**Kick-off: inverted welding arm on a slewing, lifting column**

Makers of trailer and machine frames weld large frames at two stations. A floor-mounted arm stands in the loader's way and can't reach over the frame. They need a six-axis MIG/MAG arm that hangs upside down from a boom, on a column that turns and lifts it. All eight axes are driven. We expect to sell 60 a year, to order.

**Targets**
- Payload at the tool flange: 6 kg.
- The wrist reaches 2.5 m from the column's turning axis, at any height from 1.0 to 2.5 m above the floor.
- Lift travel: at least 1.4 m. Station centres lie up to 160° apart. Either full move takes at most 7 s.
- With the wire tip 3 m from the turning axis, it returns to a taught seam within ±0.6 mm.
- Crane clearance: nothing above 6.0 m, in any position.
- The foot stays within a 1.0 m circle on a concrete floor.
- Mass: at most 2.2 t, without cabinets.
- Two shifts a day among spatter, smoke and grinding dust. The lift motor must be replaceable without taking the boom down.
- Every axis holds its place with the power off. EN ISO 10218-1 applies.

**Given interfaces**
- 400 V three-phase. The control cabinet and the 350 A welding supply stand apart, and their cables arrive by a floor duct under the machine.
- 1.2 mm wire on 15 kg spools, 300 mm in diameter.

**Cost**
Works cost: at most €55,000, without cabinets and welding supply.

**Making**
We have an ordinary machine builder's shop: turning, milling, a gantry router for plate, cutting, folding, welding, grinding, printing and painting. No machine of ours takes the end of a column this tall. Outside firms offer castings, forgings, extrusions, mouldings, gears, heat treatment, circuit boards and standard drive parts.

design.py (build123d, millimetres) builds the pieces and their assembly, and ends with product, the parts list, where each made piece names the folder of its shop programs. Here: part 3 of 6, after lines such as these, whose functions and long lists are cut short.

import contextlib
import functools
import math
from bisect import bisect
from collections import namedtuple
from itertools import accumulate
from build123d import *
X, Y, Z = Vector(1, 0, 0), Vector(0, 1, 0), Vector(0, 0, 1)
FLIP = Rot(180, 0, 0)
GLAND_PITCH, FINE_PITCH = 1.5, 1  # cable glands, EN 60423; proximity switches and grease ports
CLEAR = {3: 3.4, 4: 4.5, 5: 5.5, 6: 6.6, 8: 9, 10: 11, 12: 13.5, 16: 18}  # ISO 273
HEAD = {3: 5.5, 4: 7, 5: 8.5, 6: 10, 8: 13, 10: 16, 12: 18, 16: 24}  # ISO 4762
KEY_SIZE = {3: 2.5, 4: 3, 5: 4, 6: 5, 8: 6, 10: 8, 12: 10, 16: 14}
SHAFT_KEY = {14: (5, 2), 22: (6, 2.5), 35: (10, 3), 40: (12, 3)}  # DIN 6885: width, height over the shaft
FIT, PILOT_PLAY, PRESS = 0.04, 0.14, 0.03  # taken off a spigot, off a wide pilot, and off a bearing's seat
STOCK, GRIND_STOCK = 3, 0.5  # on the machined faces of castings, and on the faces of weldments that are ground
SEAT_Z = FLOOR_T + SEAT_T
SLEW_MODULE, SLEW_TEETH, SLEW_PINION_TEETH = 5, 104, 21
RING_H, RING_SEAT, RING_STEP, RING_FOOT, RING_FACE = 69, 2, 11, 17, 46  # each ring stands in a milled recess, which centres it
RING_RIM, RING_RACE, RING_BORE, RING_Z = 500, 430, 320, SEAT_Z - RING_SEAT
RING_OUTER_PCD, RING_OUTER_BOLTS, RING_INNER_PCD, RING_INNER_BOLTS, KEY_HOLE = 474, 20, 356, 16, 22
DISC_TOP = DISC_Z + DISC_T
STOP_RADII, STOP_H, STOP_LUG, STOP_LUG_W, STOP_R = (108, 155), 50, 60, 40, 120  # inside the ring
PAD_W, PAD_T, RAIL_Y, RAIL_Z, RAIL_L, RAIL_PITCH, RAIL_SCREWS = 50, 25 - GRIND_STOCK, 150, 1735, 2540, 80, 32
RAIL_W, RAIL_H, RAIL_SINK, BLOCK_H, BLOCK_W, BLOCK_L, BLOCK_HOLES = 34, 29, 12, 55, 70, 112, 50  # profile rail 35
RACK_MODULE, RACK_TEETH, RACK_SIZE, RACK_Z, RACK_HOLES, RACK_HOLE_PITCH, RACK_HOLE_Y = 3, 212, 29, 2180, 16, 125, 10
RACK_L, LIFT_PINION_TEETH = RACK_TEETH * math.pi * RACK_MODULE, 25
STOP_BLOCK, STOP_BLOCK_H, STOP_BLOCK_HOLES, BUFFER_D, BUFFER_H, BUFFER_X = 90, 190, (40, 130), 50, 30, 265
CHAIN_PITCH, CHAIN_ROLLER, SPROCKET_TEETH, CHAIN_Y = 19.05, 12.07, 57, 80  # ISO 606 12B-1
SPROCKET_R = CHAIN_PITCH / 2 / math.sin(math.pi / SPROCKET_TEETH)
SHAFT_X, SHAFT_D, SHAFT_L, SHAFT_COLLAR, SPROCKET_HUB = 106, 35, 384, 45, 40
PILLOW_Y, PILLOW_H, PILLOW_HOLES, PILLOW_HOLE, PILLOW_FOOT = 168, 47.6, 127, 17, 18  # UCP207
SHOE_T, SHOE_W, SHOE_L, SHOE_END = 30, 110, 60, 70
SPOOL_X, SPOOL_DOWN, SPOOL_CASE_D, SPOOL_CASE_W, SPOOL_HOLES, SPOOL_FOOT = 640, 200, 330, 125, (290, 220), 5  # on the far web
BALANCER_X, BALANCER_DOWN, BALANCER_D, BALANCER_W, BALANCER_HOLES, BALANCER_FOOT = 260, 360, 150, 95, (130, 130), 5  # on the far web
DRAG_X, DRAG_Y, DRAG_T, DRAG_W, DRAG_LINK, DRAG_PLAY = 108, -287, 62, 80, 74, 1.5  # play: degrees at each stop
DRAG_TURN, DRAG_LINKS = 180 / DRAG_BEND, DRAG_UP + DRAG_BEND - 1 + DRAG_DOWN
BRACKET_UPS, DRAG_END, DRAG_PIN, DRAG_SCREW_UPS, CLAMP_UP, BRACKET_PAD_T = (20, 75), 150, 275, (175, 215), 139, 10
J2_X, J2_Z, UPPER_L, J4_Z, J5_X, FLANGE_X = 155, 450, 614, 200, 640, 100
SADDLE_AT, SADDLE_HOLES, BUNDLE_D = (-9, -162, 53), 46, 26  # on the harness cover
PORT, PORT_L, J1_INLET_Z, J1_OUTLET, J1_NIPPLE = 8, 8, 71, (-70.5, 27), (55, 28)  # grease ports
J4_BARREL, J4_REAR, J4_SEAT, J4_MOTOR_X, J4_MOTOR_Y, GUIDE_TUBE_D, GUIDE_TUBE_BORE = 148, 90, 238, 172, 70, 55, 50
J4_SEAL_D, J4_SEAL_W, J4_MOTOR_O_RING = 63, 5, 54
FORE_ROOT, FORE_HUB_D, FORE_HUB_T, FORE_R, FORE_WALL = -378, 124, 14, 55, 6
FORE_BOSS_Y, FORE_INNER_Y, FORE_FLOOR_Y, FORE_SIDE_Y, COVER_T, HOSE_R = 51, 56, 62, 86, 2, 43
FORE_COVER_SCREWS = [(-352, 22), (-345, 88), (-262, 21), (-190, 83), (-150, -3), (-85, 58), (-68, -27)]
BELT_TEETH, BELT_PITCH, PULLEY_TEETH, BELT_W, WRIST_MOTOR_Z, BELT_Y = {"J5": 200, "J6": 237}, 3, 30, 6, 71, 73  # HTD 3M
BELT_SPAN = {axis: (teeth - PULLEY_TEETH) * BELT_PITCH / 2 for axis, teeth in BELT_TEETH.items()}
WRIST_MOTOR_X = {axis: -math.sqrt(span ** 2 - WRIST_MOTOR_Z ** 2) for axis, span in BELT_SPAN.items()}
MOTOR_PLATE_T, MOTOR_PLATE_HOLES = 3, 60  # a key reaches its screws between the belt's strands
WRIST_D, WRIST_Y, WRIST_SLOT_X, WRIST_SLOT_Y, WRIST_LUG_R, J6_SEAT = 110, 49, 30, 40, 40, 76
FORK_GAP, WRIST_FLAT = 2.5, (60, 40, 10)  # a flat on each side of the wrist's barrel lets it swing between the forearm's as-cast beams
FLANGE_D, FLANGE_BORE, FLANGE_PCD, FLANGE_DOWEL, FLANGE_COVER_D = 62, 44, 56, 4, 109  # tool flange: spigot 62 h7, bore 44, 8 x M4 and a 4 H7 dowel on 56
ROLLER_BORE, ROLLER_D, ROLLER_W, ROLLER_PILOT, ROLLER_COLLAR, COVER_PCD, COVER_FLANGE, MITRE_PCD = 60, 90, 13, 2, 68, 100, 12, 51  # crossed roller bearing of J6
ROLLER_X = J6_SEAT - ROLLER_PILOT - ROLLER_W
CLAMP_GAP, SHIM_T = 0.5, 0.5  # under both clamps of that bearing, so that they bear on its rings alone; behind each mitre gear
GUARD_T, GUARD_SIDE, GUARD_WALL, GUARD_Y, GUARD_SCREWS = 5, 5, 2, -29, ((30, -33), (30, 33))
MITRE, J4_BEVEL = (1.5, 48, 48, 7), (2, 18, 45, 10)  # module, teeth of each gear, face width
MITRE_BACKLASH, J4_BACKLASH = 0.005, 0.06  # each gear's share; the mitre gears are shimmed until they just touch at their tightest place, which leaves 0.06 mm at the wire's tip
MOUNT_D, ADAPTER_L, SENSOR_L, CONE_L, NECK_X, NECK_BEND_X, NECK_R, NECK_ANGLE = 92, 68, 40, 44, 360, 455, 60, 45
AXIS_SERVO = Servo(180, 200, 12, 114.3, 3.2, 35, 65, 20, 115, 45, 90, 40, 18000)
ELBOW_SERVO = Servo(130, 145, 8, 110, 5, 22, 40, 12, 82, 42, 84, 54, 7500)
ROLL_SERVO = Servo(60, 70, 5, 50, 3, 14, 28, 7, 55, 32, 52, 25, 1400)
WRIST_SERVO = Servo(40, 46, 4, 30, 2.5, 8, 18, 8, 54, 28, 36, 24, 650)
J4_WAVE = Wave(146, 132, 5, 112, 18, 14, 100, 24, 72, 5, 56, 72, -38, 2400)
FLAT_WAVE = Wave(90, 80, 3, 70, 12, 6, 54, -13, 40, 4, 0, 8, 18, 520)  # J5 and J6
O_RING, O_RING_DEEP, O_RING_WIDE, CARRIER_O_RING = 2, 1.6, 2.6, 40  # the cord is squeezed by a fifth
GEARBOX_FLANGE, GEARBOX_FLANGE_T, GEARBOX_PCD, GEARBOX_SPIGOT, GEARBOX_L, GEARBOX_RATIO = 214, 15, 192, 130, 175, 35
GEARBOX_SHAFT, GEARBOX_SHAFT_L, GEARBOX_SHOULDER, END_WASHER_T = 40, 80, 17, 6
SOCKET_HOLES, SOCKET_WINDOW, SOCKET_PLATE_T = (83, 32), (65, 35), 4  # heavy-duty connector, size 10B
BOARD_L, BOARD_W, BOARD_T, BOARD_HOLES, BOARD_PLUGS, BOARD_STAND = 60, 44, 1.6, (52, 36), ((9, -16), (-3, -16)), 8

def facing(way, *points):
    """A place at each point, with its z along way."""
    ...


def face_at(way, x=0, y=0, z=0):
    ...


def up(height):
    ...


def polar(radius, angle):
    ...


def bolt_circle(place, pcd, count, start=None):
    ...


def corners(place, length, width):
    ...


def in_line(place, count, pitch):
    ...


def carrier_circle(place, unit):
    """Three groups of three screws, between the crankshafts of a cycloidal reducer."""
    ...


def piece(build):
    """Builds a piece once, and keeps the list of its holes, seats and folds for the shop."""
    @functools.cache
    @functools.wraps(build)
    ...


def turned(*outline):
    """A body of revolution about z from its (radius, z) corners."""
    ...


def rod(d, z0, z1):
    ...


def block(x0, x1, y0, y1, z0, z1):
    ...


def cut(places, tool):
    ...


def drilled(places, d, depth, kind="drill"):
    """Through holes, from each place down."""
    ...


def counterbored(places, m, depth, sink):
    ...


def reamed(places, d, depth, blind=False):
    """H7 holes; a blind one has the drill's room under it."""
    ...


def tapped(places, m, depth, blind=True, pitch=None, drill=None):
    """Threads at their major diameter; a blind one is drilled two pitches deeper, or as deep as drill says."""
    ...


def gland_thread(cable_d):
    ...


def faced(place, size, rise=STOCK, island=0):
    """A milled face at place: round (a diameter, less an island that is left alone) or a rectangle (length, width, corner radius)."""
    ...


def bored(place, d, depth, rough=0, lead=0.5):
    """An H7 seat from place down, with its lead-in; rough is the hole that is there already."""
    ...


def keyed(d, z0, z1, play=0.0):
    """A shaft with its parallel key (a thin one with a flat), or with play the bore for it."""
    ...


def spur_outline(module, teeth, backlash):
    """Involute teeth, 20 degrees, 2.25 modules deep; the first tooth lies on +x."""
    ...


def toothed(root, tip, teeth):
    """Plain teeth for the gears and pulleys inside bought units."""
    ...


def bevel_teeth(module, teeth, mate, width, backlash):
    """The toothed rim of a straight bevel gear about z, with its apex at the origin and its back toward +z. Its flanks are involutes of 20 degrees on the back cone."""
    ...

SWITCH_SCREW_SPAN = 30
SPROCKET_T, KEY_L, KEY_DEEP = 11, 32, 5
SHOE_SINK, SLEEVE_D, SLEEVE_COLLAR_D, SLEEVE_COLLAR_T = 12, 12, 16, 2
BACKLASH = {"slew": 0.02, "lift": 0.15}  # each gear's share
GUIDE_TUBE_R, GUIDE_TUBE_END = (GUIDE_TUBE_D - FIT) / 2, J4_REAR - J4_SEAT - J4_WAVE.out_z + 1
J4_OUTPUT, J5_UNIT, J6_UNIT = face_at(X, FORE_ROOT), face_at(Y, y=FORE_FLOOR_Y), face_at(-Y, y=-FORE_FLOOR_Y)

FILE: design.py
WRIST_MOTOR = {axis: face_at(Y * side, WRIST_MOTOR_X[axis], FORE_FLOOR_Y * side, WRIST_MOTOR_Z) for axis, side in (("J5", 1), ("J6", -1))}
GUARD_SEATS, DOWEL_AT = facing(-X, *[(WRIST_SLOT_X, y, z) for y, z in GUARD_SCREWS]), Pos(FLANGE_PCD / 2, 0)
J6_FACE, PLUG_HOLES = face_at(X, J6_SEAT), facing(-Z, *[(x, y, HOSE_R - 5) for x in WRIST_MOTOR_X.values() for y in (-10, 10)])


def forearm_outline(less=0.0):
    """The side of the forearm, in x and z: it swings clear of the hose, which runs on the J4 axis."""
    r = FORE_R - less
    with BuildSketch() as side:
        with BuildLine():
            nose = ThreePointArc(polar(r, -112), (r, 0), polar(r, 92))
            top = Spline(nose @ 1, (-55, 58 - less), (-155, 84 - less), (-262, 101 - less), (-340, 100 - less))
            heel = ThreePointArc(top @ 1, (-357 + 0.7 * less, 93 - 0.7 * less), (-364 + less, 76))
            root = Line(heel @ 1, (-364 + less, 22))
            toe = ThreePointArc(root @ 1, (-358 + 0.7 * less, 8 + 0.7 * less), (-344, 3 + less))
            Spline(toe @ 1, (-262, 12 + less), (-155, -11 + less), (-60, -39 + less), nose @ 0)
        make_face()
    return side.sketch


@functools.cache
def forearm_casting():
    hub = lambda solid: solid.moved(J4_OUTPUT)
    with BuildPart() as forearm:
        extrude(Plane.XZ * forearm_outline(), amount=FORE_SIDE_Y + STOCK, both=True)
        with BuildSketch(Plane.XY) as gap:  # between the two beams
            with Locations((-205, 0)):
                RectangleRounded(400, 2 * FORE_INNER_Y, 30, align=(Align.MIN, Align.CENTER))
        extrude(amount=120, both=True, mode=Mode.SUBTRACT)
        add(hub(turned((0, -6), (FORE_HUB_D / 2 - 8, -6), (FORE_HUB_D / 2 - 8, -1), (FORE_HUB_D / 2 - 1, 4), (FORE_HUB_D / 2 - 1, 16), (HOSE_R + 6, 58), (0, 58))))
        with BuildSketch(Plane.XZ):  # the neck is open on the side away from the motors
            Polygon((FORE_ROOT + 22, -70), (-300, -70), (-300, 9), (FORE_ROOT + 60, 2), align=None)
        extrude(amount=FORE_INNER_Y + 8, both=True, mode=Mode.SUBTRACT)
        add(hub(turned((0, -10), (GUIDE_TUBE_BORE / 2 + 2, -10), (GUIDE_TUBE_BORE / 2 + 2, FORE_HUB_T + STOCK), (HOSE_R, FORE_HUB_T + STOCK), (HOSE_R, 190), (0, 190))), mode=Mode.SUBTRACT)
        with BuildSketch(Plane.XZ):  # room for the two motors
            with Locations((-274, WRIST_MOTOR_Z)):
                RectangleRounded(124, 46, 12)
        extrude(amount=FORE_INNER_Y, both=True, mode=Mode.SUBTRACT)
        for axis, seat in (("J5", J5_UNIT), ("J6", J6_UNIT)):
            side = 1 if axis == "J5" else -1
            with BuildSketch(Plane.XZ.offset(-side * (FORE_FLOOR_Y + 2))):  # pocket for the belt
                add(forearm_outline(FORE_WALL))
                with Locations(FORE_COVER_SCREWS):
                    Circle(7, mode=Mode.SUBTRACT)
            extrude(amount=-side * 40, mode=Mode.SUBTRACT)
            add(turned((0, FORE_BOSS_Y - FORE_FLOOR_Y), (44, FORE_BOSS_Y - FORE_FLOOR_Y), (46, -5), (0, -5)).moved(seat))
            add(rod(FLAT_WAVE.spigot - 2 * STOCK, -20, 10).moved(seat), mode=Mode.SUBTRACT)
            with BuildSketch(Plane(WRIST_MOTOR[axis] * up(4))):
                RectangleRounded(48, 43, 4)
            extrude(amount=-12, mode=Mode.SUBTRACT)
    return forearm.part

@piece
def make_forearm():
    with BuildPart() as forearm:
        add(forearm_casting())
        faced(J4_OUTPUT * up(-3) * FLIP, FORE_HUB_D, island=J4_WAVE.out_d - 16)
        bored(J4_OUTPUT * up(-6) * FLIP, J4_WAVE.out_d, 6, GUIDE_TUBE_BORE + 4)
        drilled(bolt_circle(J4_OUTPUT * FLIP, J4_WAVE.out_pcd, 8), CLEAR[J4_WAVE.out_m], FORE_HUB_T + STOCK)
        for axis, seat in (("J5", J5_UNIT), ("J6", J6_UNIT)):
            way = Y if axis == "J5" else -Y
            faced(face_at(way, -155, way.Y * FORE_SIDE_Y, 23), (440, 176, 10))
            tapped(facing(way, *[(x, way.Y * FORE_SIDE_Y, z) for x, z in FORE_COVER_SCREWS]), 4, 10)
            faced(seat, FLAT_WAVE.od + 4, island=FLAT_WAVE.spigot - 20)
            bored(seat, FLAT_WAVE.spigot, 15, FLAT_WAVE.spigot - 2 * STOCK)
            tapped(bolt_circle(seat, FLAT_WAVE.pcd, 8), FLAT_WAVE.m, 7)
            faced(WRIST_MOTOR[axis], (78, 43, 15), rise=FORE_SIDE_Y - FORE_FLOOR_Y)
            tapped(in_line(WRIST_MOTOR[axis], 2, MOTOR_PLATE_HOLES), 4, 6, blind=False)
        drilled(PLUG_HOLES, 16, 12, "sink")  # for the motors' plugs
    return forearm.part


@piece
def make_forearm_cover():
    with BuildPart() as cover:
        with BuildSketch():
            add(forearm_outline(1))
            with Locations(FORE_COVER_SCREWS):
                Circle(CLEAR[4] / 2, mode=Mode.SUBTRACT)
        extrude(amount=COVER_T)
    return cover.part


@piece
def make_motor_plate():  # its slots tension the belt
    with BuildPart() as plate:
        with BuildSketch():
            RectangleRounded(74, 42, 15)
            Circle(WRIST_SERVO.spigot / 2 + 0.15, mode=Mode.SUBTRACT)
            with PolarLocations(WRIST_SERVO.pcd / 2, 4, 45):
                Circle(CLEAR[4] / 2, mode=Mode.SUBTRACT)
            with GridLocations(MOTOR_PLATE_HOLES, 0, 2, 1):
                SlotOverall(7.5, CLEAR[4], mode=Mode.SUBTRACT)
        extrude(amount=MOTOR_PLATE_T)
    return plate.part


WRIST_BORE, IDLE_CORE, IDLE_SHOULDER, IDLE_BEARING = 80, 54, 62, (50, 65, 7)  # 61810


@functools.cache
def wrist_casting():
    r = WRIST_D / 2
    with BuildPart() as wrist:
        with BuildSketch(Plane.XZ):
            Circle(WRIST_LUG_R)
            Polygon((0, -WRIST_LUG_R), (58, -r + 8), (58, r - 8), (0, WRIST_LUG_R), align=None)
        extrude(amount=WRIST_Y + 2, both=True)
        with BuildPart(mode=Mode.PRIVATE) as rounding:
            add(turned((0, -50), (66, -50), (66, 10), (r - 1, 52), (r - 1, 60), (0, 60)).moved(face_at(X)))
        add(rounding.part, mode=Mode.INTERSECT)
        add(turned((0, 24), (45, 24), (r - 3, 50), (r, 54), (r, J6_SEAT + STOCK), (0, J6_SEAT + STOCK)).moved(face_at(X)))
        with BuildSketch(Plane.XY):
            with Locations((WRIST_SLOT_X, 0)):
                RectangleRounded(100, 2 * WRIST_SLOT_Y, 4, align=(Align.MAX, Align.CENTER))
        extrude(amount=70, both=True, mode=Mode.SUBTRACT)
        add(rod(WRIST_BORE, 20, 90).moved(face_at(X)), mode=Mode.SUBTRACT)
        add([rod(IDLE_CORE, -20, 10).moved(face_at(-Y, y=-WRIST_Y)), rod(78, 20, WRIST_SLOT_Y).moved(face_at(-Y))], mode=Mode.SUBTRACT)
    return wrist.part


@piece
def make_wrist():
    with BuildPart() as wrist:
        add(wrist_casting())
        driven, idle = face_at(Y, y=WRIST_Y), face_at(-Y, y=-WRIST_Y)
        for side in (driven, idle):
            faced(side, 104, rise=5)
        for side in (-1, 1):
            faced(face_at(Y * side, ROLLER_X, side * (FORE_INNER_Y - FORK_GAP)), WRIST_FLAT)
        drilled(bolt_circle(driven, FLAT_WAVE.out_pcd, 6), CLEAR[FLAT_WAVE.out_m], WRIST_Y - WRIST_SLOT_Y)
        reamed([driven], 8, WRIST_Y - WRIST_SLOT_Y)  # for the reducer's centring pin
        faced(idle * up(WRIST_SLOT_Y - WRIST_Y - 0.5), IDLE_SHOULDER, rise=WRIST_Y - WRIST_SLOT_Y + 0.5)  # the shoulder touches the outer ring only
        bored(idle, IDLE_BEARING[1] - PRESS, IDLE_BEARING[2], IDLE_SHOULDER)
        faced(J6_FACE, WRIST_D + 6, island=WRIST_BORE - 16)
        bored(J6_FACE, ROLLER_D, J6_SEAT - ROLLER_X, WRIST_BORE)
        tapped(bolt_circle(J6_FACE, COVER_PCD, 8), 4, 10)
        tapped(GUARD_SEATS, 3, 7)
    return wrist.part


MITRE_WELL, MITRE_FACE = MITRE_PCD / 2 + 3, ROLLER_X - 8


@piece
def make_gear_guard():  # keeps the grease in the slow J6 gears; over its bell mouth the torch hose bends at 3 diameters or more in all of J5's range
    r, face, sleeve, end = WRIST_LUG_R, WRIST_SLOT_X - GUARD_T, MITRE_WELL - 1, MITRE_FACE - 5
    with BuildPart() as guard:
        for less, y, mode in ((0, GUARD_Y + GUARD_SIDE, Mode.ADD), (GUARD_WALL, GUARD_Y, Mode.SUBTRACT)):
            with BuildSketch(Plane.XZ.offset(-y)):
                Circle(r - less)
                Rectangle(face - 1 + 2 * less, 2 * (r - less), align=(Align.MIN, Align.CENTER))
                split(bisect_by=Plane.YZ.offset(face - 1 + 2 * less), keep=Keep.BOTTOM)
            extrude(amount=WRIST_SLOT_Y - 0.5 + y, mode=mode)
        add([block(face, WRIST_SLOT_X, GUARD_Y, WRIST_SLOT_Y - 5, -r, r), block(face - 2, face, GUARD_Y, GUARD_Y + GUARD_SIDE, -r, r)])
        cut([face_at(X)], rod(2 * (r - GUARD_WALL), WRIST_SLOT_X - 1, WRIST_SLOT_X))  # clears the teeth of the ring gear
        add(rod(2 * sleeve, face, end).moved(face_at(X)))
        with BuildSketch(Plane.XY):
            with BuildLine():
                bell = Spline((face, sleeve + 3), (WRIST_SLOT_X, sleeve - GUARD_WALL), (end, FLANGE_BORE / 2 + 1), tangents=((0.5, -1), (1, 0)))
                Polyline(bell @ 1, (end, 0), (face, 0), bell @ 0)
            make_face()
        revolve(axis=Axis.X, mode=Mode.SUBTRACT)
        cut(GUARD_SEATS, rod(CLEAR[3], 0, GUARD_T))
    return guard.part


FLANGE_BACK, FLANGE_COLLAR = ROLLER_X + ROLLER_PILOT + CLAMP_GAP - FLANGE_X, ROLLER_X + ROLLER_W - FLANGE_X
FLANGE_OUTLINE = [(FLANGE_BORE / 2 + 0.5, 0), (FLANGE_D / 2 - 0.5, 0), ((FLANGE_D - FIT) / 2, -0.5), ((FLANGE_D - FIT) / 2, FLANGE_COLLAR + 4), (ROLLER_COLLAR / 2, FLANGE_COLLAR + 4), (ROLLER_COLLAR / 2, FLANGE_COLLAR),
                  (ROLLER_BORE / 2, FLANGE_COLLAR), (ROLLER_BORE / 2, FLANGE_BACK + 0.5), (ROLLER_BORE / 2 - 0.5, FLANGE_BACK), (FLANGE_BORE / 2, FLANGE_BACK), (FLANGE_BORE / 2, -0.5)]


@piece
def make_tool_flange():
    """z = 0 is its face; the J6 bevel gear clamps the bearing's inner ring against its collar."""
    with BuildPart() as flange:
        add(turned(*FLANGE_OUTLINE))
        tapped(bolt_circle(up(0), FLANGE_PCD, 8), 4, 10)
        reamed([DOWEL_AT], FLANGE_DOWEL, 8, blind=True)
        tapped(bolt_circle(up(FLANGE_BACK) * FLIP, MITRE_PCD, 8), 3, 8)
    return flange.part


COVER_BOSS, COVER_H, COVER_ROOM = 82, 18, 76
FLANGE_COVER_OUTLINE = [(FLANGE_D / 2 + 0.3, COVER_H), (COVER_BOSS / 2, COVER_H), (COVER_BOSS / 2, COVER_FLANGE), (FLANGE_COVER_D / 2, COVER_FLANGE), (FLANGE_COVER_D / 2, CLAMP_GAP), ((ROLLER_D - FIT) / 2, CLAMP_GAP),
                        ((ROLLER_D - FIT) / 2, 0.5 - ROLLER_PILOT), (ROLLER_D / 2 - 0.5, -ROLLER_PILOT), (COVER_ROOM / 2, -ROLLER_PILOT), (COVER_ROOM / 2, 3), (FLANGE_D / 2 + 0.3, 3)]


@piece
def make_flange_cover():
    """Its pilot clamps the outer ring of the J6 bearing; its flange stays off the wrist's face, which is z = 0."""
    with BuildPart() as cover:
        add(turned(*FLANGE_COVER_OUTLINE))
        drilled(bolt_circle(up(COVER_FLANGE), COVER_PCD, 8), CLEAR[4], COVER_FLANGE - CLAMP_GAP)
    return cover.part


@piece
def make_drive_shim():  # between the J6 reducer and its gear; both shims are lapped to size as the pair is set
    with BuildPart() as shim:
        with BuildSketch():
            Circle(IDLE_BEARING[0] / 2 - 0.5)
            Circle(4.1, mode=Mode.SUBTRACT)
            with PolarLocations(FLAT_WAVE.out_pcd / 2, 6, 30):
                Circle(CLEAR[FLAT_WAVE.out_m] / 2, mode=Mode.SUBTRACT)
        extrude(amount=SHIM_T)
    return shim.part


@piece
def make_flange_shim():  # between the other gear and the bearing's inner ring
    with BuildPart() as shim:
        with BuildSketch():
            Circle(ROLLER_COLLAR / 2)
            Circle(ROLLER_BORE / 2 + 0.1, mode=Mode.SUBTRACT)
        extrude(amount=SHIM_T)
    return shim.part


TORCH_ADAPTER_OUTLINE = [(FLANGE_D / 2 + 0.5, -4), (MOUNT_D / 2 - 2, -4), (MOUNT_D / 2, -2), (MOUNT_D / 2, ADAPTER_L - 1), (MOUNT_D / 2 - 1, ADAPTER_L), (34.5, ADAPTER_L), (34, ADAPTER_L - 0.5), (34, 8),
                         (FLANGE_BORE / 2, 8), (FLANGE_BORE / 2, 0), (FLANGE_D / 2, 0), (FLANGE_D / 2, -3.5)]


@piece
def make_torch_adapter():
    with BuildPart() as adapter:
        add(turned(*TORCH_ADAPTER_OUTLINE))
        drilled(bolt_circle(up(8), FLANGE_PCD, 8), CLEAR[4], 12)
        reamed([DOWEL_AT * up(8)], FLANGE_DOWEL, 8)
        tapped(bolt_circle(up(ADAPTER_L), 80, 6), 4, 10)
    return adapter.part


# ---------------------------------------------------------------- bought: fasteners and bearings

@piece
def make_screw(m, length):  # ISO 4762
    with BuildPart() as screw:
        add(turned((0, -length), (m / 2 - 0.4, -length), (m / 2, 0.4 - length), (m / 2, 0), (HEAD[m] / 2, 0), (HEAD[m] / 2, 0.9 * m), (HEAD[m] / 2 - 0.1 * m, m), (0, m)))
        with BuildSketch(Plane.XY.offset(m)):
            RegularPolygon(KEY_SIZE[m] / 2, 6, major_radius=False)
        extrude(amount=-0.55 * m, mode=Mode.SUBTRACT)
    return screw.part


@piece
def make_button_screw(m, length):  # ISO 7380
    r, high, key = {3: 2.85, 4: 3.8, 5: 4.75, 6: 5.25, 10: 8.75}[m], 0.55 * m, {3: 2, 4: 2.5, 5: 3, 6: 4, 10: 6}[m]
    with BuildPart() as screw:
        with BuildSketch(Plane.XZ):
            with BuildLine():
                Polyline((0.4 * m, high), (0, high), (0, -length), (m / 2 - 0.4, -length), (m / 2, 0.4 - length), (m / 2, 0), (r, 0), (r, 0.15 * high))
                RadiusArc((r, 0.15 * high), (0.4 * m, high), -r)
            make_face()
        revolve(axis=Axis.Z)
        with BuildSketch(Plane.XY.offset(high)):
            RegularPolygon(key / 2, 6, major_radius=False)
        extrude(amount=-0.6 * high, mode=Mode.SUBTRACT)
    return screw.part


@piece
def make_set_screw(m, length):  # ISO 4026
    with BuildPart() as screw:
        add(turned((0, 0), (m / 2, 0), (m / 2, 1 - length), (m / 2 - 1, -length), (0, -length)))
        with BuildSketch():
            RegularPolygon(m / 4, 6, major_radius=False)
        extrude(amount=-m / 2, mode=Mode.SUBTRACT)
    return screw.part


NUT_H = 10.8


@piece
def make_nut(insert=True):  # M12: ISO 7040, or without the insert ISO 4032
    with BuildPart() as nut:
        with BuildSketch():
            RegularPolygon(9, 6, major_radius=False)
        extrude(amount=NUT_H)
        if insert:
            add(turned((0, NUT_H), (8.45, NUT_H), (8.45, 13.4), (7.2, 14.4), (0, 14.4)))
        add(rod(12, 0, 15), mode=Mode.SUBTRACT)
    return nut.part


@piece
def make_sleeve():  # takes the screw's clamping force off the plastic
    top = SHOE_T - SHOE_SINK
    under = top - SLEEVE_COLLAR_T
    with BuildPart() as sleeve:
        add(turned((4.2, 0), (SLEEVE_D / 2, 0), (SLEEVE_D / 2, under), (SLEEVE_COLLAR_D / 2, under), (SLEEVE_COLLAR_D / 2, top), (4.2, top)))
    return sleeve.part


@piece
def make_dowel(d, length):  # ISO 2338
    with BuildPart() as dowel:
        add(turned((0, 0), (d / 2 - 0.5, 0), (d / 2, 1.5), (d / 2, length - 1.5), (d / 2 - 0.5, length), (0, length)))
    return dowel.part


@piece
def make_key():  # DIN 6885 A, 10 x 8
    with BuildPart() as key:
        with BuildSketch():
            SlotOverall(KEY_L, SHAFT_KEY[SHAFT_D][0], rotation=90)
        extrude(amount=KEY_DEEP + SHAFT_KEY[SHAFT_D][1])
    return key.part


@piece
def make_bearing_ring(bore, outside, width, inner):
    race, ball = (bore + outside) / 4, (outside - bore) / 10
    with BuildPart() as ring:
        if inner:
            add(turned((bore / 2, 0), (race - ball, 0), (race - ball, width / 2 - ball), (race + 1.5 * ball, width / 2 - ball), (race + 1.5 * ball, width / 2 + ball), (race - ball, width / 2 + ball), (race - ball, width), (bore / 2, width)))
        else:
            add(rod(outside, 0, width))
            add([rod(2 * (race - ball) + 0.2, 0, width), rod(2 * (race + 1.5 * ball) + 0.1, width / 2 - ball - 0.05, width / 2 + ball + 0.05)], mode=Mode.SUBTRACT)
    return ring.part


@piece
def make_nipple(m, thread, tail=0):  # DIN 71412 A; with a tail it passes through a wall, and takes a grease line
    with BuildPart() as nipple:
        with BuildSketch():
            RegularPolygon((m + 1) / 2, 6, major_radius=False)
        extrude(amount=3)
        add(turned((0, -thread - tail), (m / 2 - 0.6, -thread - tail), (m / 2 - 0.6, 0.6 - thread), (m / 2, 0.6 - thread), (m / 2, 0), (2.4, 3), (2.4, 6), (3.25, 7.5), (2.2, 10), (0, 10)))
        add(rod(2, -thread - tail, 9), mode=Mode.SUBTRACT)
    return nipple.part


FITTING_L = 14


@piece
def make_grease_fitting():
    with BuildPart() as fitting:
        with BuildSketch():
            RegularPolygon(6, 6, major_radius=False)
        extrude(amount=FITTING_L)
        add(rod(PORT, 2 - PORT_L, 0))
        add(rod(4, 2 - PORT_L, FITTING_L), mode=Mode.SUBTRACT)
    return fitting.part


@piece
def make_bush(outside, bore, length):
    """Soft, with a collar on z = 0; without a bore it is a blanking plug."""
    with BuildPart() as bush:
        add(turned((bore / 2, -length), (outside / 2 - 1, -length), (outside / 2, 2 - length), (outside / 2, 0), (outside / 2 + 2, 0), (outside / 2 + 2, 1.5), (bore / 2, 1.5)))
    return bush.part


@piece
def make_o_ring(bore, cord):
    with BuildPart() as ring:
        Torus((bore + cord) / 2, cord / 2)
    return ring.part


@piece
def make_standoff():
    with BuildPart() as post:
        with BuildSketch():
            RegularPolygon(2.75, 6, major_radius=False)
        extrude(amount=BOARD_STAND)
        add(rod(3, -4, 0))
        tapped([up(BOARD_STAND)], 3, 5.5)
    return post.part


# ---------------------------------------------------------------- bought: slew and lift

def ball_track(play):
    """The row of balls between the two rings."""
    return Solid.make_torus(RING_RACE / 2, 10 + play, Plane.XY.offset(RING_H / 2))


RING_SINK, RING_TOP = 13, RING_FOOT + RING_FACE


@piece
def make_ring_gear():
    with BuildPart() as ring:
        extrude(Plane.XY.offset(RING_FOOT) * spur_outline(SLEW_MODULE, SLEW_TEETH, BACKLASH["slew"]), amount=RING_FACE, dir=Z)
        add(rod(RING_RIM - PILOT_PLAY, 0, RING_FOOT))
        add([rod(RING_RACE + 2, 0, RING_H), ball_track(0.05)], mode=Mode.SUBTRACT)
        counterbored(bolt_circle(up(RING_TOP), RING_OUTER_PCD, RING_OUTER_BOLTS), 12, RING_TOP, RING_SINK)
    return ring.part


@piece
def make_inner_ring():
    with BuildPart() as ring:
        add([rod(RING_RACE - 2 - PILOT_PLAY, RING_STEP, RING_H), ball_track(0)])
        add(rod(RING_BORE, 0, RING_H), mode=Mode.SUBTRACT)
        tapped(bolt_circle(up(RING_H), RING_INNER_PCD, RING_INNER_BOLTS), 12, 26)
    return ring.part


def rail_bar(length, play):
    w, waist, h = RAIL_W / 2 + play, 12.5 + play, RAIL_H
    half = [(w, -play), (w, 0.45 * h), (waist, 0.58 * h), (waist, 0.68 * h), (w, 0.8 * h), (w, h - 1.5 + play), (w - 1.5, h + play)]
    return Solid.extrude(Face(Wire.make_polygon([(-length / 2, s * y, z) for s in (1, -1) for y, z in half[::s]])), X * length)


@piece
def make_rail():
    with BuildPart() as rail:
        add(rail_bar(RAIL_L, 0))
        counterbored(in_line(up(RAIL_H), RAIL_SCREWS, RAIL_PITCH), 8, RAIL_H, RAIL_SINK)
    return rail.part


@piece
def make_rail_block():
    with BuildPart() as runner:
        add(block(-40, 40, -BLOCK_W / 2, BLOCK_W / 2, 7.5, BLOCK_H))
        add(block(-BLOCK_L / 2, BLOCK_L / 2, 1 - BLOCK_W / 2, BLOCK_W / 2 - 1, 7.5, BLOCK_H - 2))  # end caps and wipers
        add(rail_bar(BLOCK_L, 0.1), mode=Mode.SUBTRACT)
        tapped(corners(up(BLOCK_H), BLOCK_HOLES, BLOCK_HOLES), 8, 12)
    return runner.part


RACK_SINK = 9


@piece
def make_rack():
    """x along it, y from its back toward the teeth."""
    m, pitch, lean = RACK_MODULE, math.pi * RACK_MODULE, math.tan(math.radians(20))
    half, line = (pitch / 2 - BACKLASH["lift"]) / 2, RACK_SIZE - m
    tooth = [(-half - 1.25 * m * lean, line - 1.25 * m), (-half + m * lean, line + m), (half - m * lean, line + m), (half + 1.25 * m * lean, line - 1.25 * m)]
    teeth = [((k + 0.5) * pitch - RACK_L / 2 + x, y) for k in range(RACK_TEETH) for x, y in tooth]
    with BuildPart() as rack:
        with BuildSketch():
            Polygon((-RACK_L / 2, line - 1.25 * m), (-RACK_L / 2, 0), (RACK_L / 2, 0), (RACK_L / 2, line - 1.25 * m), *teeth[::-1], align=None)
        extrude(amount=RACK_SIZE)
        counterbored(in_line(Pos(0, RACK_HOLE_Y, RACK_SIZE), RACK_HOLES, RACK_HOLE_PITCH), 8, RACK_SIZE, RACK_SINK)
    return rack.part


@piece
def make_buffer():
    with BuildPart() as buffer:
        add(turned((0, -18), (5, -18), (5, 0), (BUFFER_D / 2, 0), (BUFFER_D / 2, BUFFER_H - 3), (BUFFER_D / 2 - 3, BUFFER_H), (0, BUFFER_H)))
    return buffer.part


@piece
def make_sprocket():
    with BuildPart() as sprocket:
        with BuildSketch():
            Circle(SPROCKET_R + 4.5)
            with PolarLocations(SPROCKET_R + 1, SPROCKET_TEETH):
                Circle(CHAIN_ROLLER / 2 + 1.2, mode=Mode.SUBTRACT)
        extrude(amount=SPROCKET_T)
        add(rod(84, 0, SPROCKET_HUB))
        add(keyed(SHAFT_D, 0, SPROCKET_HUB, FIT), mode=Mode.SUBTRACT)
        tapped([face_at(-X, -42, 0, 26)], 8, 26, blind=False)
    return sprocket.part


@piece
def make_pillow_housing():
    """UCP207: z along the shaft, y up from its middle."""
    with BuildPart() as housing:
        add([block(-83.5, 83.5, -PILLOW_H, PILLOW_FOOT - PILLOW_H, -24, 24), block(-40, 40, -PILLOW_H, 0, -15, 15), rod(92, -16, 16)])
        add(turned((0, -17), (24.1, -17), (24.1, -6.05), (32.05, -6.05), (32.05, 6.05), (24.1, 6.05), (24.1, 17), (0, 17)), mode=Mode.SUBTRACT)
        drilled(facing(Y, *[(side * PILLOW_HOLES / 2, PILLOW_FOOT - PILLOW_H, 0) for side in (-1, 1)]), PILLOW_HOLE, PILLOW_FOOT)
    return housing.part


PILLOW_SET_SCREW = face_at(X, 24, 0, 20.5)


@piece
def make_pillow_ring():
    with BuildPart() as ring:
        add(turned(((SHAFT_D + FIT) / 2, -18), (24, -18), (24, -6), (32, -6), (32, 6), (24, 6), (24, 25), ((SHAFT_D + FIT) / 2, 25)))
        tapped([PILLOW_SET_SCREW], 6, 8, blind=False)
    return ring.part


CHAIN_BOLT_EYE, CHAIN_BOLT_THREAD = 32, (18, -20)


@piece
def make_chain_bolt():
    with BuildPart() as bolt:
        add([rod(12, *CHAIN_BOLT_THREAD), block(-8, 8, -5.5, 5.5, CHAIN_BOLT_THREAD[0], CHAIN_BOLT_EYE + 8)])
        drilled([face_at(Y, 0, 5.5, CHAIN_BOLT_EYE)], 5.8, 11)
    return bolt.part


@piece
def make_connecting_link():
    """Its first pin lies on the y axis."""
    with BuildPart() as link:
        for side in (-1, 1):
            with BuildSketch(Plane.XZ.offset(side * 5.8)):
                with Locations((0, CHAIN_PITCH / 2)):
                    SlotCenterToCenter(CHAIN_PITCH, 16, rotation=90)
            extrude(amount=side * 1.8)
        add([rod(5.72, -9, 9).moved(face_at(Y, z=z)) for z in (0, CHAIN_PITCH)])
    return link.part


DRAG_LUG, DRAG_PIVOT, DRAG_SIDE, DRAG_BAR = 36, 16, 8, 4


def drag_sides(outline, web, hole_at=None, pin_at=None):
    """Two side plates that lap their neighbours' at the pivots: x along the chain, z along the pivots."""
    for side in (-1, 1):
        for inset, lug, room in ((DRAG_SIDE / 2 - 0.1, hole_at, pin_at), (DRAG_SIDE, pin_at, hole_at)):
            plate = Face(Wire.make_polygon(outline))
            layer = [side * (DRAG_W / 2 - inset), side * (DRAG_W / 2 - inset + DRAG_SIDE / 2 - 0.1)]
            plate = Solid.extrude(plate.moved(up(layer[0])), Z * (layer[1] - layer[0]))
            plate = plate if room is None else plate.cut(rod(DRAG_LUG + 0.4, *layer).moved(Pos(room, 0)))
            add(plate if lug is None else plate.fuse(rod(DRAG_LUG, *layer).moved(Pos(lug, 0))))
        add(block(*web, 2 - DRAG_T / 2, DRAG_T / 2 - 2, side * (DRAG_W / 2 - DRAG_SIDE), side * DRAG_W / 2))
        if pin_at is not None:
            add(rod(DRAG_PIVOT, side * (DRAG_W / 2 - DRAG_SIDE), side * DRAG_W / 2).moved(Pos(pin_at, 0)))
    if hole_at is not None:
        cut([Pos(hole_at, 0)], rod(DRAG_PIVOT + 0.2, -DRAG_W, DRAG_W))


@piece
def make_drag_link():
    """It bends toward +y only, until its shoulders meet."""
    half, inside = DRAG_T / 2, DRAG_W / 2 - DRAG_SIDE
    flat, wedge = (half * math.tan(math.radians(angle / 2)) for angle in (DRAG_PLAY + 0.5, DRAG_TURN + DRAG_PLAY + 0.5))
    with BuildPart() as link:
        drag_sides([(0, 0), (flat, -half), (DRAG_LINK - flat, -half), (DRAG_LINK, 0), (DRAG_LINK - wedge, half), (wedge, half)], (22, DRAG_LINK - 22), 0, DRAG_LINK)
        add([block(2, DRAG_LINK - 2, -half, DRAG_BAR - half, -inside, inside), block(wedge + 2, DRAG_LINK - wedge - 2, half - DRAG_BAR, half, -inside, inside)])
    return link.part


@piece
def make_drag_end(fixed):
    """A swivelling end of the drag chain; its pivot is the origin."""
    way, half, inside = -1 if fixed else 1, DRAG_T / 2 - 2, DRAG_W / 2 - DRAG_SIDE
    neck, back = way * 40, way * (DRAG_PIN - DRAG_END)
    with BuildPart() as end:
        drag_sides([(0, -8), (neck, -half), (back, -half), (back, half), (neck, half), (0, 8)][::way], (neck, back), **{"pin_at" if fixed else "hole_at": 0})
        add([block(neck, back, side * half, side * (half - 2), -inside, inside) for side in (-1, 1)])
        tapped(facing(-Z, *[(way * (DRAG_PIN - high), 0, -DRAG_W / 2) for high in DRAG_SCREW_UPS]), 6, DRAG_SIDE, blind=False)
    return end.part


@piece
def make_gearbox_housing():
    """z = 0 is the mounting face, and the output points to +z."""
    with BuildPart() as housing:
        add(turned((0, 15), ((GEARBOX_SPIGOT - FIT) / 2 - 1, 15), ((GEARBOX_SPIGOT - FIT) / 2, 14), ((GEARBOX_SPIGOT - FIT) / 2, 0), (GEARBOX_FLANGE / 2, 0), (GEARBOX_FLANGE / 2, -GEARBOX_FLANGE_T),
                   (71, -GEARBOX_FLANGE_T), (71, -92), (56, -100), (56, -124), (78, 25 - GEARBOX_L), (0, 25 - GEARBOX_L)))
        with BuildSketch(Plane.XY.offset(-GEARBOX_L)):
            RectangleRounded(AXIS_SERVO.side, AXIS_SERVO.side, 10)
        extrude(amount=25)
        add(turned((0, 16), (25.1, 16), (25.1, -19.9), (58, -19.9), (58, -88), (33, -96), (33, -106.95), (40.05, -106.95), (40.05, -119.05), (33, -119.05), (33, 5 - GEARBOX_L), (AXIS_SERVO.spigot / 2, 5 - GEARBOX_L), (AXIS_SERVO.spigot / 2, -GEARBOX_L), (0, -GEARBOX_L)), mode=Mode.SUBTRACT)
        drilled(bolt_circle(up(0), GEARBOX_PCD, 4, 0), CLEAR[12], GEARBOX_FLANGE_T)
        tapped(bolt_circle(up(-GEARBOX_L) * FLIP, AXIS_SERVO.pcd, 4), AXIS_SERVO.m, 25, blind=False)
    return housing.part


@piece
def make_gearbox_output():
    with BuildPart() as output:
        add([keyed(GEARBOX_SHAFT, GEARBOX_SHOULDER, GEARBOX_SHAFT_L), rod(50, -20, GEARBOX_SHOULDER), rod(112, -40, -20)])
        for place in bolt_circle(up(-75), 70, 3):  # the planets
            add([Solid.extrude(toothed(19, 22, 20), Z * 32).moved(place), rod(16, 0, 36).moved(place)])
        tapped([up(GEARBOX_SHAFT_L)], 10, 24)
    return output.part


@piece
def make_gearbox_input():
    with BuildPart() as sun:
        add([rod(60, 8 - GEARBOX_L, -105), rod(80, -119, -107), rod(20, -105, -75), Solid.extrude(toothed(10, 12.6, 12), Z * 32).moved(up(-75))])
        add(keyed(AXIS_SERVO.shaft, -GEARBOX_L, AXIS_SERVO.shaft_l + 3 - GEARBOX_L, FIT), mode=Mode.SUBTRACT)
    return sun.part


# ---------------------------------------------------------------- bought: servo motors; z = 0 is the flange's face, the shaft points to +z

def servo_section(motor):
    """Square, with its corners notched for the screws."""
    notch, half = motor.pcd / 2 * math.sqrt(0.5) - HEAD[motor.m] / 2 - 1, motor.side / 2
    corner = [(half, notch - 0.04 * half), (notch + 0.08 * half, notch), (notch, notch + 0.08 * half), (notch - 0.04 * half, half)]
    return Face(Wire.make_polygon([Vector(p).rotate(Axis.Z, 90 * k) for k in range(4) for p in corner]))


def servo_plug(motor):
    """Where the lead leaves: the large motors carry their plug, and the small ones have a socket for one."""
    return face_at(X, motor.side / 2 + (45 if motor.side > 100 else 0), 0, -motor.flange - motor.stator + min(0.24 * motor.side, 30))


def encoder_plug(motor):
    """The small motors have a second socket, for encoder and thermistor alone."""
    return face_at(X, motor.side / 2, 0, -motor.flange - motor.stator - 10)


def plug_socket(place):
    tapped([place], 12, 6.5, pitch=FINE_PITCH, drill=6.6)


@piece
def make_servo_stator(motor):
    back = -motor.flange - motor.stator
    with BuildPart() as stator:
        with BuildSketch():
            Rectangle(motor.side, motor.side)
            Circle(motor.pcd / 2 + 0.62 * HEAD[motor.m], mode=Mode.INTERSECT)
        extrude(amount=-motor.flange)
        extrude(Plane.XY.offset(back) * servo_section(motor), amount=motor.stator, dir=Z)
        add(turned((0, 0), ((motor.spigot - FIT) / 2, 0), ((motor.spigot - FIT) / 2, motor.spigot_l - 0.5), (motor.spigot / 2 - 0.5, motor.spigot_l), (0, motor.spigot_l)))
        if motor.side > 100:
            add([rod(44, -46, -24).moved(servo_plug(motor)), rod(36, -24, 0).moved(servo_plug(motor))])
        else:
            plug_socket(servo_plug(motor))
        add([rod(0.5 * motor.side + 1, back + 5.9, -motor.flange + 0.1), rod(motor.shaft + 2.1, back, motor.spigot_l)], mode=Mode.SUBTRACT)
        if motor is WRIST_SERVO:
            tapped(bolt_circle(up(0), motor.pcd, 4), motor.m, motor.flange, blind=False)
        else:
            drilled(bolt_circle(up(0), motor.pcd, 4), CLEAR[motor.m], motor.flange)
    return stator.part


MOTOR_PLUG_D, MOTOR_PLUG_L = 13, {ROLL_SERVO: 13, WRIST_SERVO: 24}


@piece
def make_motor_plug(length):
    """Its lead comes in from the side, half a diameter under its end."""
    with BuildPart() as plug:
        add(turned((0, -5), (6, -5), (6, 0), (MOTOR_PLUG_D / 2, 0), (MOTOR_PLUG_D / 2, length - 1), (MOTOR_PLUG_D / 2 - 1, length), (0, length)))
    return plug.part


END_SCREW = {8: 3, 14: 5, 22: 6}


@piece
def make_servo_rotor(motor):
    """Shaft, magnet drum, brake disc and encoder disc."""
    back = -motor.flange - motor.stator
    brake, code = back - motor.brake / 2, back - motor.brake - motor.encoder / 2
    with BuildPart() as rotor:
        add([keyed(motor.shaft, 6, motor.shaft_l), rod(motor.shaft + 2, back - motor.brake, 6), rod(0.5 * motor.side, back + 6, -motor.flange)])
        add([rod(0.55 * motor.side, brake - 2, brake + 2), rod(6, code, back), rod(0.6 * motor.encoder_d, code - 1, code)])
        if motor.shaft in END_SCREW:
            tapped([up(motor.shaft_l)], END_SCREW[motor.shaft], 2.5 * END_SCREW[motor.shaft])
    return rotor.part


@piece
def make_servo_brake(motor):
    back = -motor.flange - motor.stator
    with BuildPart() as brake:
        extrude(Plane.XY.offset(back - motor.brake) * servo_section(motor), amount=motor.brake, dir=Z)
        middle = back - motor.brake / 2
        add([rod(motor.shaft + 3, back - motor.brake, back), rod(0.55 * motor.side + 1, middle - 2.2, middle + 2.2)], mode=Mode.SUBTRACT)
        if motor in MOTOR_PLUG_L:
            plug_socket(encoder_plug(motor))
    return brake.part


@piece
def make_servo_encoder(motor):
    back, r = -motor.flange - motor.stator - motor.brake, motor.encoder_d / 2
    with BuildPart() as encoder:
        add(turned((r - 3, back), (r, back), (r, back - 0.45 * motor.encoder), (0.92 * r, back - 0.5 * motor.encoder), (0.9 * r, back - motor.encoder + 2), (0.9 * r - 2, back - motor.encoder),
                   (0, back - motor.encoder), (0, back - motor.encoder + 3), (0.9 * r - 3, back - motor.encoder + 3)))
    return encoder.part


# ---------------------------------------------------------------- bought: reducers; z = 0 is the seat of the case flange, the output looks to +z

SUN_TIP, O_RING_Z = 17, -6


@piece
def make_cycloid_case(unit):
    bore, spigot, groove = unit.out_d / 2 + 0.5, (unit.spigot - FIT) / 2, unit.spigot / 2 - O_RING_DEEP
    with BuildPart() as case:
        add(turned((bore, -unit.spigot_l), (spigot - 1, -unit.spigot_l), (spigot, 1 - unit.spigot_l), (spigot, O_RING_Z - 1.4), (groove, O_RING_Z - 1.4), (groove, O_RING_Z + 1.4), (spigot, O_RING_Z + 1.4), (spigot, 0),
                   (unit.od / 2, 0), (unit.od / 2, unit.flange), (spigot - 1, unit.flange), (spigot - 1, unit.out_z - 8), (bore + 5.5, unit.out_z - 8), (bore + 5.5, unit.out_z - 15), (bore, unit.out_z - 15),
                   (bore, 20.05), (bore + 4.05, 20.05), (bore + 4.05, 1.95), (bore, 1.95)))
        drilled(bolt_circle(up(unit.flange), unit.pcd, 12), CLEAR[unit.m], unit.flange)
    return case.part


@piece
def make_cycloid_carrier(unit):
    """With its main bearings, three crankshafts and their spur gears."""
    r, low = (unit.out_d - FIT) / 2, 12 - unit.spigot_l
    crank = (r + SUN_TIP - 1) / 2
    tip = crank - SUN_TIP - 0.3
    with BuildPart() as carrier:
        add(turned((SUN_TIP + 1, low), (r, low), (r, 2), (r + 4.5, 2), (r + 4.5, 20), (r, 20), (r, unit.out_z - 0.5), (r - 0.5, unit.out_z), (SUN_TIP + 1, unit.out_z)))
        for place in bolt_circle(up(0), 2 * crank, 3):
            add([Solid.extrude(toothed(tip - 2, tip, round(1.3 * tip)), Z * 8).moved(place * up(low - 9)), rod(0.7 * tip, low - 11, low).moved(place)])
            add(rod(0.9 * tip, unit.out_z - 6, unit.out_z).moved(place), mode=Mode.SUBTRACT)
        groove = [(CARRIER_O_RING + O_RING + side * O_RING_WIDE) / 2 for side in (-1, 1)]
        add(turned((groove[0], unit.out_z), (groove[0], unit.out_z - O_RING_DEEP), (groove[1], unit.out_z - O_RING_DEEP), (groove[1], unit.out_z)), mode=Mode.SUBTRACT)
        tapped(carrier_circle(up(unit.out_z), unit), unit.out_m, 2 * unit.out_m)
    return carrier.part


@piece
def make_cycloid_seal(unit):
    r, top = unit.out_d / 2, unit.out_z - 8
    with BuildPart() as seal:
        add(turned((r + 6, top - 7), (r + 6, top), (r + 1, top), (r, top - 4), (r + 1.5, top - 5), (r + 2, top - 2), (r + 4.5, top - 2), (r + 4.5, top - 7)))
    return seal.part


@piece
def make_input_gear():
    """In the motor's axes."""
    end = ELBOW_SERVO.shaft_l
    with BuildPart() as gear:
        add([rod(2 * SUN_TIP - 4, 6, end + 4), Solid.extrude(toothed(SUN_TIP - 2, SUN_TIP, 20), Z * 28).moved(up(10))])
        add([keyed(ELBOW_SERVO.shaft, 6, end, FIT), rod(CLEAR[6], end, end + 4)], mode=Mode.SUBTRACT)
    return gear.part


@piece
def make_wave_housing(unit):
    spigot, inner, out = (unit.spigot - FIT) / 2, unit.bore / 2 + 4.1, unit.out_d / 2
    with BuildPart() as housing:
        add(turned((inner, -unit.spigot_l), (spigot - 1, -unit.spigot_l), (spigot, 1 - unit.spigot_l), (spigot, 0), (unit.od / 2, 0), (unit.od / 2, unit.flange), (out + 10, unit.flange), (out + 10, unit.out_z - 6),
                   (out + 0.3, unit.out_z - 6), (out + 0.3, 10.05), (out + 5.05, 10.05), (out + 5.05, 1.95), (inner, 1.95), (inner, -3.95), (spigot - 6, -3.95), (spigot - 6, -12.05), (inner, -12.05)))
        drilled(bolt_circle(up(unit.flange), unit.pcd, 12), CLEAR[unit.m], unit.flange)
    return housing.part

@piece
def make_wave_output(unit):
    out = (unit.out_d - FIT) / 2
    with BuildPart() as output:
        add(turned((unit.bore / 2, 2), (out + 5, 2), (out + 5, 10), (out, 10), (out, unit.out_z - 0.3), (out - 0.3, unit.out_z), (unit.bore / 2, unit.out_z)))
        bored(up(unit.out_z), J4_SEAL_D, J4_SEAL_W, lead=0.3)
        tapped(bolt_circle(up(unit.out_z), unit.out_pcd, 8), unit.out_m, 11)
    return output.part


@piece
def make_lip_seal():
    """Its back lies on z = 0, and its lip looks down, toward the grease."""
    lip, r, w = GUIDE_TUBE_R - 0.2, J4_SEAL_D / 2, J4_SEAL_W
    with BuildPart() as seal:
        add(turned((r, -w), (r, 0), (lip + 1.2, 0), (lip, 1.2 - w), (lip + 1, 0.4 - w), (lip + 1.8, 0.8 - w), (lip + 2.2, -1.2), (r - 1.2, -1.2), (r - 1.2, -w)))
    return seal.part


def gear_pcd(unit):
    return (unit.bore + unit.in_d) / 2


@piece
def make_wave_generator(unit):
    tube, cam = unit.bore / 2 + 4, unit.spigot / 2 - 6.3
    with BuildPart() as generator:
        add(turned((unit.bore / 2, unit.in_z), ((unit.in_d - FIT) / 2, unit.in_z), ((unit.in_d - FIT) / 2, -unit.spigot_l - 0.5), (tube, -unit.spigot_l - 0.5), (tube, -12), (cam, -12), (cam, -4), (tube, -4), (tube, 1.5), (unit.bore / 2, 1.5)))
        tapped(bolt_circle(up(unit.in_z) * FLIP, gear_pcd(unit), 6), 3, 8)
    return generator.part


@piece
def make_flat_wave_housing():
    """The flat reducers lie the other way round: their input looks to +z."""
    unit = FLAT_WAVE
    spigot, out = (unit.spigot - FIT) / 2, unit.out_d / 2
    with BuildPart() as housing:
        add(turned((5.6, unit.flange), (unit.od / 2, unit.flange), (unit.od / 2, 0), (spigot, 0), (spigot, 1 - unit.spigot_l), (spigot - 1, -unit.spigot_l), (out + 0.3, -unit.spigot_l), (out + 0.3, -9.05),
                   (out + 4.05, -9.05), (out + 4.05, -2.95), (22.3, -2.95), (22.3, 3.05), (5.6, 3.05)))
        drilled(bolt_circle(up(unit.flange), unit.pcd, 8), CLEAR[unit.m], unit.flange)
    return housing.part


@piece
def make_flat_wave_output():
    unit = FLAT_WAVE
    with BuildPart() as output:
        add(turned((0, -3), (unit.out_d / 2 + 4, -3), (unit.out_d / 2 + 4, -9), (unit.out_d / 2, -9), (unit.out_d / 2, unit.out_z), (4 - FIT / 2, unit.out_z), (4 - FIT / 2, unit.out_z - 5.5), (3.5, unit.out_z - 6), (0, unit.out_z - 6)))
        tapped(bolt_circle(up(unit.out_z) * FLIP, unit.out_pcd, 6), unit.out_m, 10, blind=False)
    return output.part


@piece
def make_flat_wave_generator():
    with BuildPart() as generator:
        add([rod(44, -2.8, 3), rod(11, 3, 6), keyed(FLAT_WAVE.in_d, 6, FLAT_WAVE.in_z)])
        tapped([up(FLAT_WAVE.in_z)], 3, 7.5)
    return generator.part


# ---------------------------------------------------------------- bought: wrist gears and belts; a bevel gear's origin is its apex

ROLL_GEAR_FACE, ROLL_GEAR_BACK = 21, J4_SEAT + J4_WAVE.in_z - J4_MOTOR_X


@piece
def make_roll_gear():
    module, mate, teeth, width = J4_BEVEL
    rim, (toe, heel, edge) = bevel_teeth(module, teeth, mate, width, J4_BACKLASH)
    unit, face, back = J4_WAVE, ROLL_GEAR_FACE, ROLL_GEAR_BACK
    well = gear_pcd(unit) / 2 + 3
    with BuildPart() as gear:
        add(turned((unit.bore / 2, face), (well, face), (well, toe[1]), toe, heel, edge, (edge[0], back + 2), (unit.in_d / 2, back + 2), (unit.in_d / 2, back), (unit.bore / 2, back)))
        add(rim)
        drilled(bolt_circle(up(face) * FLIP, gear_pcd(unit), 6), CLEAR[3], back - face)
    return gear.part


ROLL_PINION_FACE = J4_MOTOR_Y - ROLL_SERVO.shaft_l - 4


@piece
def make_roll_pinion():
    rim, (toe, heel, edge) = bevel_teeth(*J4_BEVEL, J4_BACKLASH)
    with BuildPart() as pinion:
        add(turned((CLEAR[5] / 2, ROLL_PINION_FACE), (7, ROLL_PINION_FACE), (7, toe[1]), toe, heel, edge, (edge[0], J4_MOTOR_Y - 6), (CLEAR[5] / 2, J4_MOTOR_Y - 6)))
        add(rim)
        add(keyed(ROLL_SERVO.shaft, J4_MOTOR_Y - ROLL_SERVO.shaft_l, J4_MOTOR_Y, FIT), mode=Mode.SUBTRACT)
    return pinion.part


DRIVE_GEAR_FACE = 37


@piece
def make_drive_gear():
    """On the output of the J6 reducer; its hub floats in the wrist's idle bearing, so that the shim alone places it."""
    rim, (toe, heel, edge) = bevel_teeth(*MITRE, MITRE_BACKLASH)
    face, well, hub, back = DRIVE_GEAR_FACE, FLAT_WAVE.out_pcd / 2 + 5, IDLE_BEARING[0] / 2, WRIST_Y - SHIM_T
    seat = back - IDLE_BEARING[2]
    with BuildPart() as gear:
        add(turned((4, face), (well, face), (well, toe[1]), toe, heel, edge, (hub + 2, edge[1]), (hub + 2, seat), (hub, seat), (hub, back - 0.5), (hub - 0.5, back), (4, back)))
        add([tooth.rotate(Axis.Z, 180 / MITRE[1]) for tooth in rim])
        drilled(bolt_circle(up(back), FLAT_WAVE.out_pcd, 6), CLEAR[FLAT_WAVE.out_m], back - face)
    return gear.part


@piece
def make_flange_gear():
    """Hollow for the torch hose; its spigot centres it in the J6 bearing."""
    rim, (toe, heel, edge) = bevel_teeth(*MITRE, MITRE_BACKLASH)
    shoulder, back = ROLLER_X - SHIM_T, ROLLER_X + ROLLER_PILOT
    with BuildPart() as gear:
        add(turned((FLANGE_BORE / 2, MITRE_FACE), (MITRE_WELL, MITRE_FACE), (MITRE_WELL, toe[1]), toe, heel, edge, (edge[0], shoulder), (ROLLER_BORE / 2, shoulder), (ROLLER_BORE / 2, back - 0.5),
                   (ROLLER_BORE / 2 - 0.5, back), (FLANGE_BORE / 2, back)))
        add(rim)
        drilled(bolt_circle(up(back), MITRE_PCD, 8), CLEAR[3], back - MITRE_FACE)
    return gear.part


PULLEY_R = PULLEY_TEETH * BELT_PITCH / 2 / math.pi - 0.38


@piece
def make_pulley():
    with BuildPart() as pulley:
        add([rod(11, 0, 14), rod(32, 3.5, 4.5), rod(32, 11.5, 12.5), Solid.extrude(toothed(PULLEY_R - 1.2, PULLEY_R, PULLEY_TEETH), Z * 7).moved(up(4.5))])
        add([keyed(8, 0, 12, FIT), rod(CLEAR[3], 12, 14)], mode=Mode.SUBTRACT)
    return pulley.part


@piece
def make_belt(axis):
    """From the driven pulley at the origin along +x to the motor."""
    span = BELT_SPAN[axis]
    with BuildPart() as belt:
        with BuildSketch():
            with Locations((span / 2, 0)):
                SlotCenterToCenter(span, 2 * PULLEY_R + 2.5)
                SlotCenterToCenter(span, 2 * PULLEY_R, mode=Mode.SUBTRACT)
        extrude(amount=BELT_W)
        add([block(x - 0.8, x + 0.8, side * (PULLEY_R - 1.1), side * (PULLEY_R + 0.5), 0, BELT_W) for side in (-1, 1) for x in range(9, int(span) - 8, BELT_PITCH)])
    return belt.part


# ---------------------------------------------------------------- bought: sockets, switches, feeder and torch

SOCKET_H, SHELL_H, PLUG_H, LUG_T, LUG_OFF, LUG_H = 30, 22, 60, 1, 12, 16


@piece
def make_socket():
    with BuildPart() as socket:
        with BuildSketch():
            RectangleRounded(93, 43, 4)
        extrude(amount=4)
        with BuildSketch():
            RectangleRounded(72, 40, 5)
        extrude(amount=SOCKET_H)
        add(block(-32, 32, -16, 16, SOCKET_H - 8, SOCKET_H), mode=Mode.SUBTRACT)
        add(block(-30, 30, -15, 15, -SHELL_H, 0))  # the closed shell over the insert's terminals
        drilled(corners(up(4), *SOCKET_HOLES), CLEAR[4], 4)
    return socket.part


@piece
def make_plug():
    """The socket's mate, in its hood; z = 0 is the socket's mouth."""
    with BuildPart() as plug:
        with BuildSketch():
            RectangleRounded(72, 43, 5)
        extrude(amount=PLUG_H - 15)
        add([block(-31.8, 31.8, -15.8, 15.8, -8, 0), rod(28, 0, PLUG_H)])
    return plug.part


@piece
def make_earth_lug():
    with BuildPart() as lug:
        with BuildSketch():
            with Locations((LUG_OFF / 2, 0)):
                SlotCenterToCenter(LUG_OFF, 12)
            Circle(CLEAR[6] / 2, mode=Mode.SUBTRACT)
        extrude(amount=LUG_T)
        add(rod(8, 0, LUG_H).moved(Pos(LUG_OFF, 0)))
    return lug.part


@piece
def make_grommet(window, wall, lip):
    """Lines a hole (a diameter) or a window (length, width, corner radius) from z = 0 down."""
    lining, thick = 2, 1.5
    with BuildPart() as grommet:
        for more, top, depth, mode in ((lip, thick, thick, Mode.ADD), (0, 0, wall, Mode.ADD), (lip, -wall, thick, Mode.ADD), (-lining, thick, wall + 2 * thick, Mode.SUBTRACT)):
            with BuildSketch(Plane.XY.offset(top)):
                if isinstance(window, tuple):
                    RectangleRounded(window[0] + 2 * more, window[1] + 2 * more, window[2] + more)
                else:
                    Circle(window / 2 + more)
            extrude(amount=-depth, mode=mode)
    return grommet.part


@piece
def make_cable_clamp(bore, high, wall, width):
    """Round a bundle whose middle is so high over its boss, which stands on z = 0; the cables run along y."""
    middle, top = face_at(Y, z=high), high + bore / 2 + wall + 12
    with BuildPart() as clamp:
        add([rod(bore + 2 * wall, -width / 2, width / 2).moved(middle), rod(14, 0, high - bore / 2 + 1), block(-3, 3, -width / 2, width / 2, high, top), rod(9, -7, 7).moved(face_at(X, z=top - 6))])
        add(rod(bore, -width, width).moved(middle), mode=Mode.SUBTRACT)
        tapped([FLIP], 6, (high - bore / 2) // 2 + 2)
    return clamp.part


CLIP_OFF, CLIP_H, CLIP_T = 14, 6, 2


@piece
def make_p_clip():
    """Its screw is on the z axis, and the lead runs along y."""
    middle = face_at(Y, CLIP_OFF, 0, CLIP_H)
    with BuildPart() as clip:
        add([block(-6, CLIP_OFF, -6, 6, 0, CLIP_T), rod(2 * CLIP_H, -6, 6).moved(middle * Pos(0, -0.1))])
        add([rod(8, -6, 6).moved(middle * Pos(0, -0.1)), rod(CLEAR[6], 0, CLIP_T)], mode=Mode.SUBTRACT)
    return clip.part


SADDLE_H = BUNDLE_D / 2 + 5


@piece
def make_saddle():
    """Holds the arm's harness where it leaves the turret: it stands on z = 0, and the harness runs along y."""
    with BuildPart() as saddle:
        with BuildSketch(Plane.XZ):
            Rectangle(SADDLE_HOLES + 10, 5, align=(Align.CENTER, Align.MIN))
            Rectangle(BUNDLE_D + 7, SADDLE_H, align=(Align.CENTER, Align.MIN))
            with Locations((0, SADDLE_H)):
                Circle(BUNDLE_D / 2 + 3.5)
                Circle(BUNDLE_D / 2, mode=Mode.SUBTRACT)
        extrude(amount=4, both=True)
        tapped(in_line(FLIP, 2, SADDLE_HOLES), 4, 5, blind=False)
    return saddle.part


GLAND_H = 24


@piece
def make_gland(cable_d):
    r = gland_thread(cable_d) / 2
    with BuildPart() as gland:
        with BuildSketch():
            RegularPolygon(r + 2, 6, major_radius=False)
        extrude(amount=6)
        add(turned((0, -6), (r, -6), (r, 0), (r + 1, 0), (r + 1, GLAND_H - 5), (r - 1.5, GLAND_H), (0, GLAND_H)))
        add(rod(cable_d + 0.2, -6, GLAND_H), mode=Mode.SUBTRACT)
    return gland.part


@piece
def make_limit_switch():
    with BuildPart() as switch:
        add(block(-22, 22, -17, 12, 0, 10))  # the rail blocks pass 3 mm over its face
        drilled(in_line(up(10), 2, SWITCH_SCREW_SPAN), CLEAR[4], 10)
    return switch.part


@piece
def make_slew_switch():
    with BuildPart() as switch:
        add(rod(12, SEAT_Z + STOP_H + 2.5 - DISC_TOP, 0))  # set to 2.5 mm over the stop
        with BuildSketch():
            RegularPolygon(8.5, 6, major_radius=False)
        extrude(amount=4)
        add(rod(10, 4, 18))
    return switch.part


SPOOL_OUTLET = (115, 175, SPOOL_FOOT + SPOOL_CASE_W / 2)


@piece
def make_spool_holder():
    """The closed case of a 300 mm spool; it stands on z = 0, and the wire leaves along y."""
    r, top, lid = SPOOL_CASE_D / 2, SPOOL_FOOT + SPOOL_CASE_W, SPOOL_FOOT + 0.6 * SPOOL_CASE_W
    with BuildPart() as holder:
        with BuildSketch():
            RectangleRounded(SPOOL_HOLES[0] + 30, SPOOL_HOLES[1] + 30, 10)
        extrude(amount=SPOOL_FOOT)
        add(turned((0, SPOOL_FOOT), (r, SPOOL_FOOT), (r, lid), (r + 3, lid), (r + 3, lid + 8), (r, lid + 8), (r - 3, top - 12), (r - 15, top), (40, top), (36, top + 8), (0, top + 8)))
        add(turned((0, 0), (7, 0), (7, -25), (11, -28), (11, -75), (0, -75)).moved(face_at(Y, *SPOOL_OUTLET)))
        drilled(corners(up(SPOOL_FOOT), *SPOOL_HOLES), CLEAR[8], SPOOL_FOOT)
    return holder.part


BALANCER_OUTLET = (0, BALANCER_D / 2 + 25, BALANCER_W - 15)


@piece
def make_balancer():
    """The closed case of a spring drum; it stands on z = 0, and the rope leaves along y."""
    r, top = BALANCER_D / 2, BALANCER_FOOT + BALANCER_W
    with BuildPart() as balancer:
        with BuildSketch():
            RectangleRounded(BALANCER_HOLES[0] + 24, BALANCER_HOLES[1] + 24, 10)
        extrude(amount=BALANCER_FOOT)
        add(turned((0, BALANCER_FOOT), (r, BALANCER_FOOT), (r, top - 6), (r - 6, top), (16, top), (15, top + 10), (0, top + 10)))
        add(turned((0, 0), (8, 0), (12, -14), (12, -30), (0, -30)).moved(face_at(Y, *BALANCER_OUTLET)))
        drilled(corners(up(BALANCER_FOOT), *BALANCER_HOLES), CLEAR[6], BALANCER_FOOT)
    return balancer.part
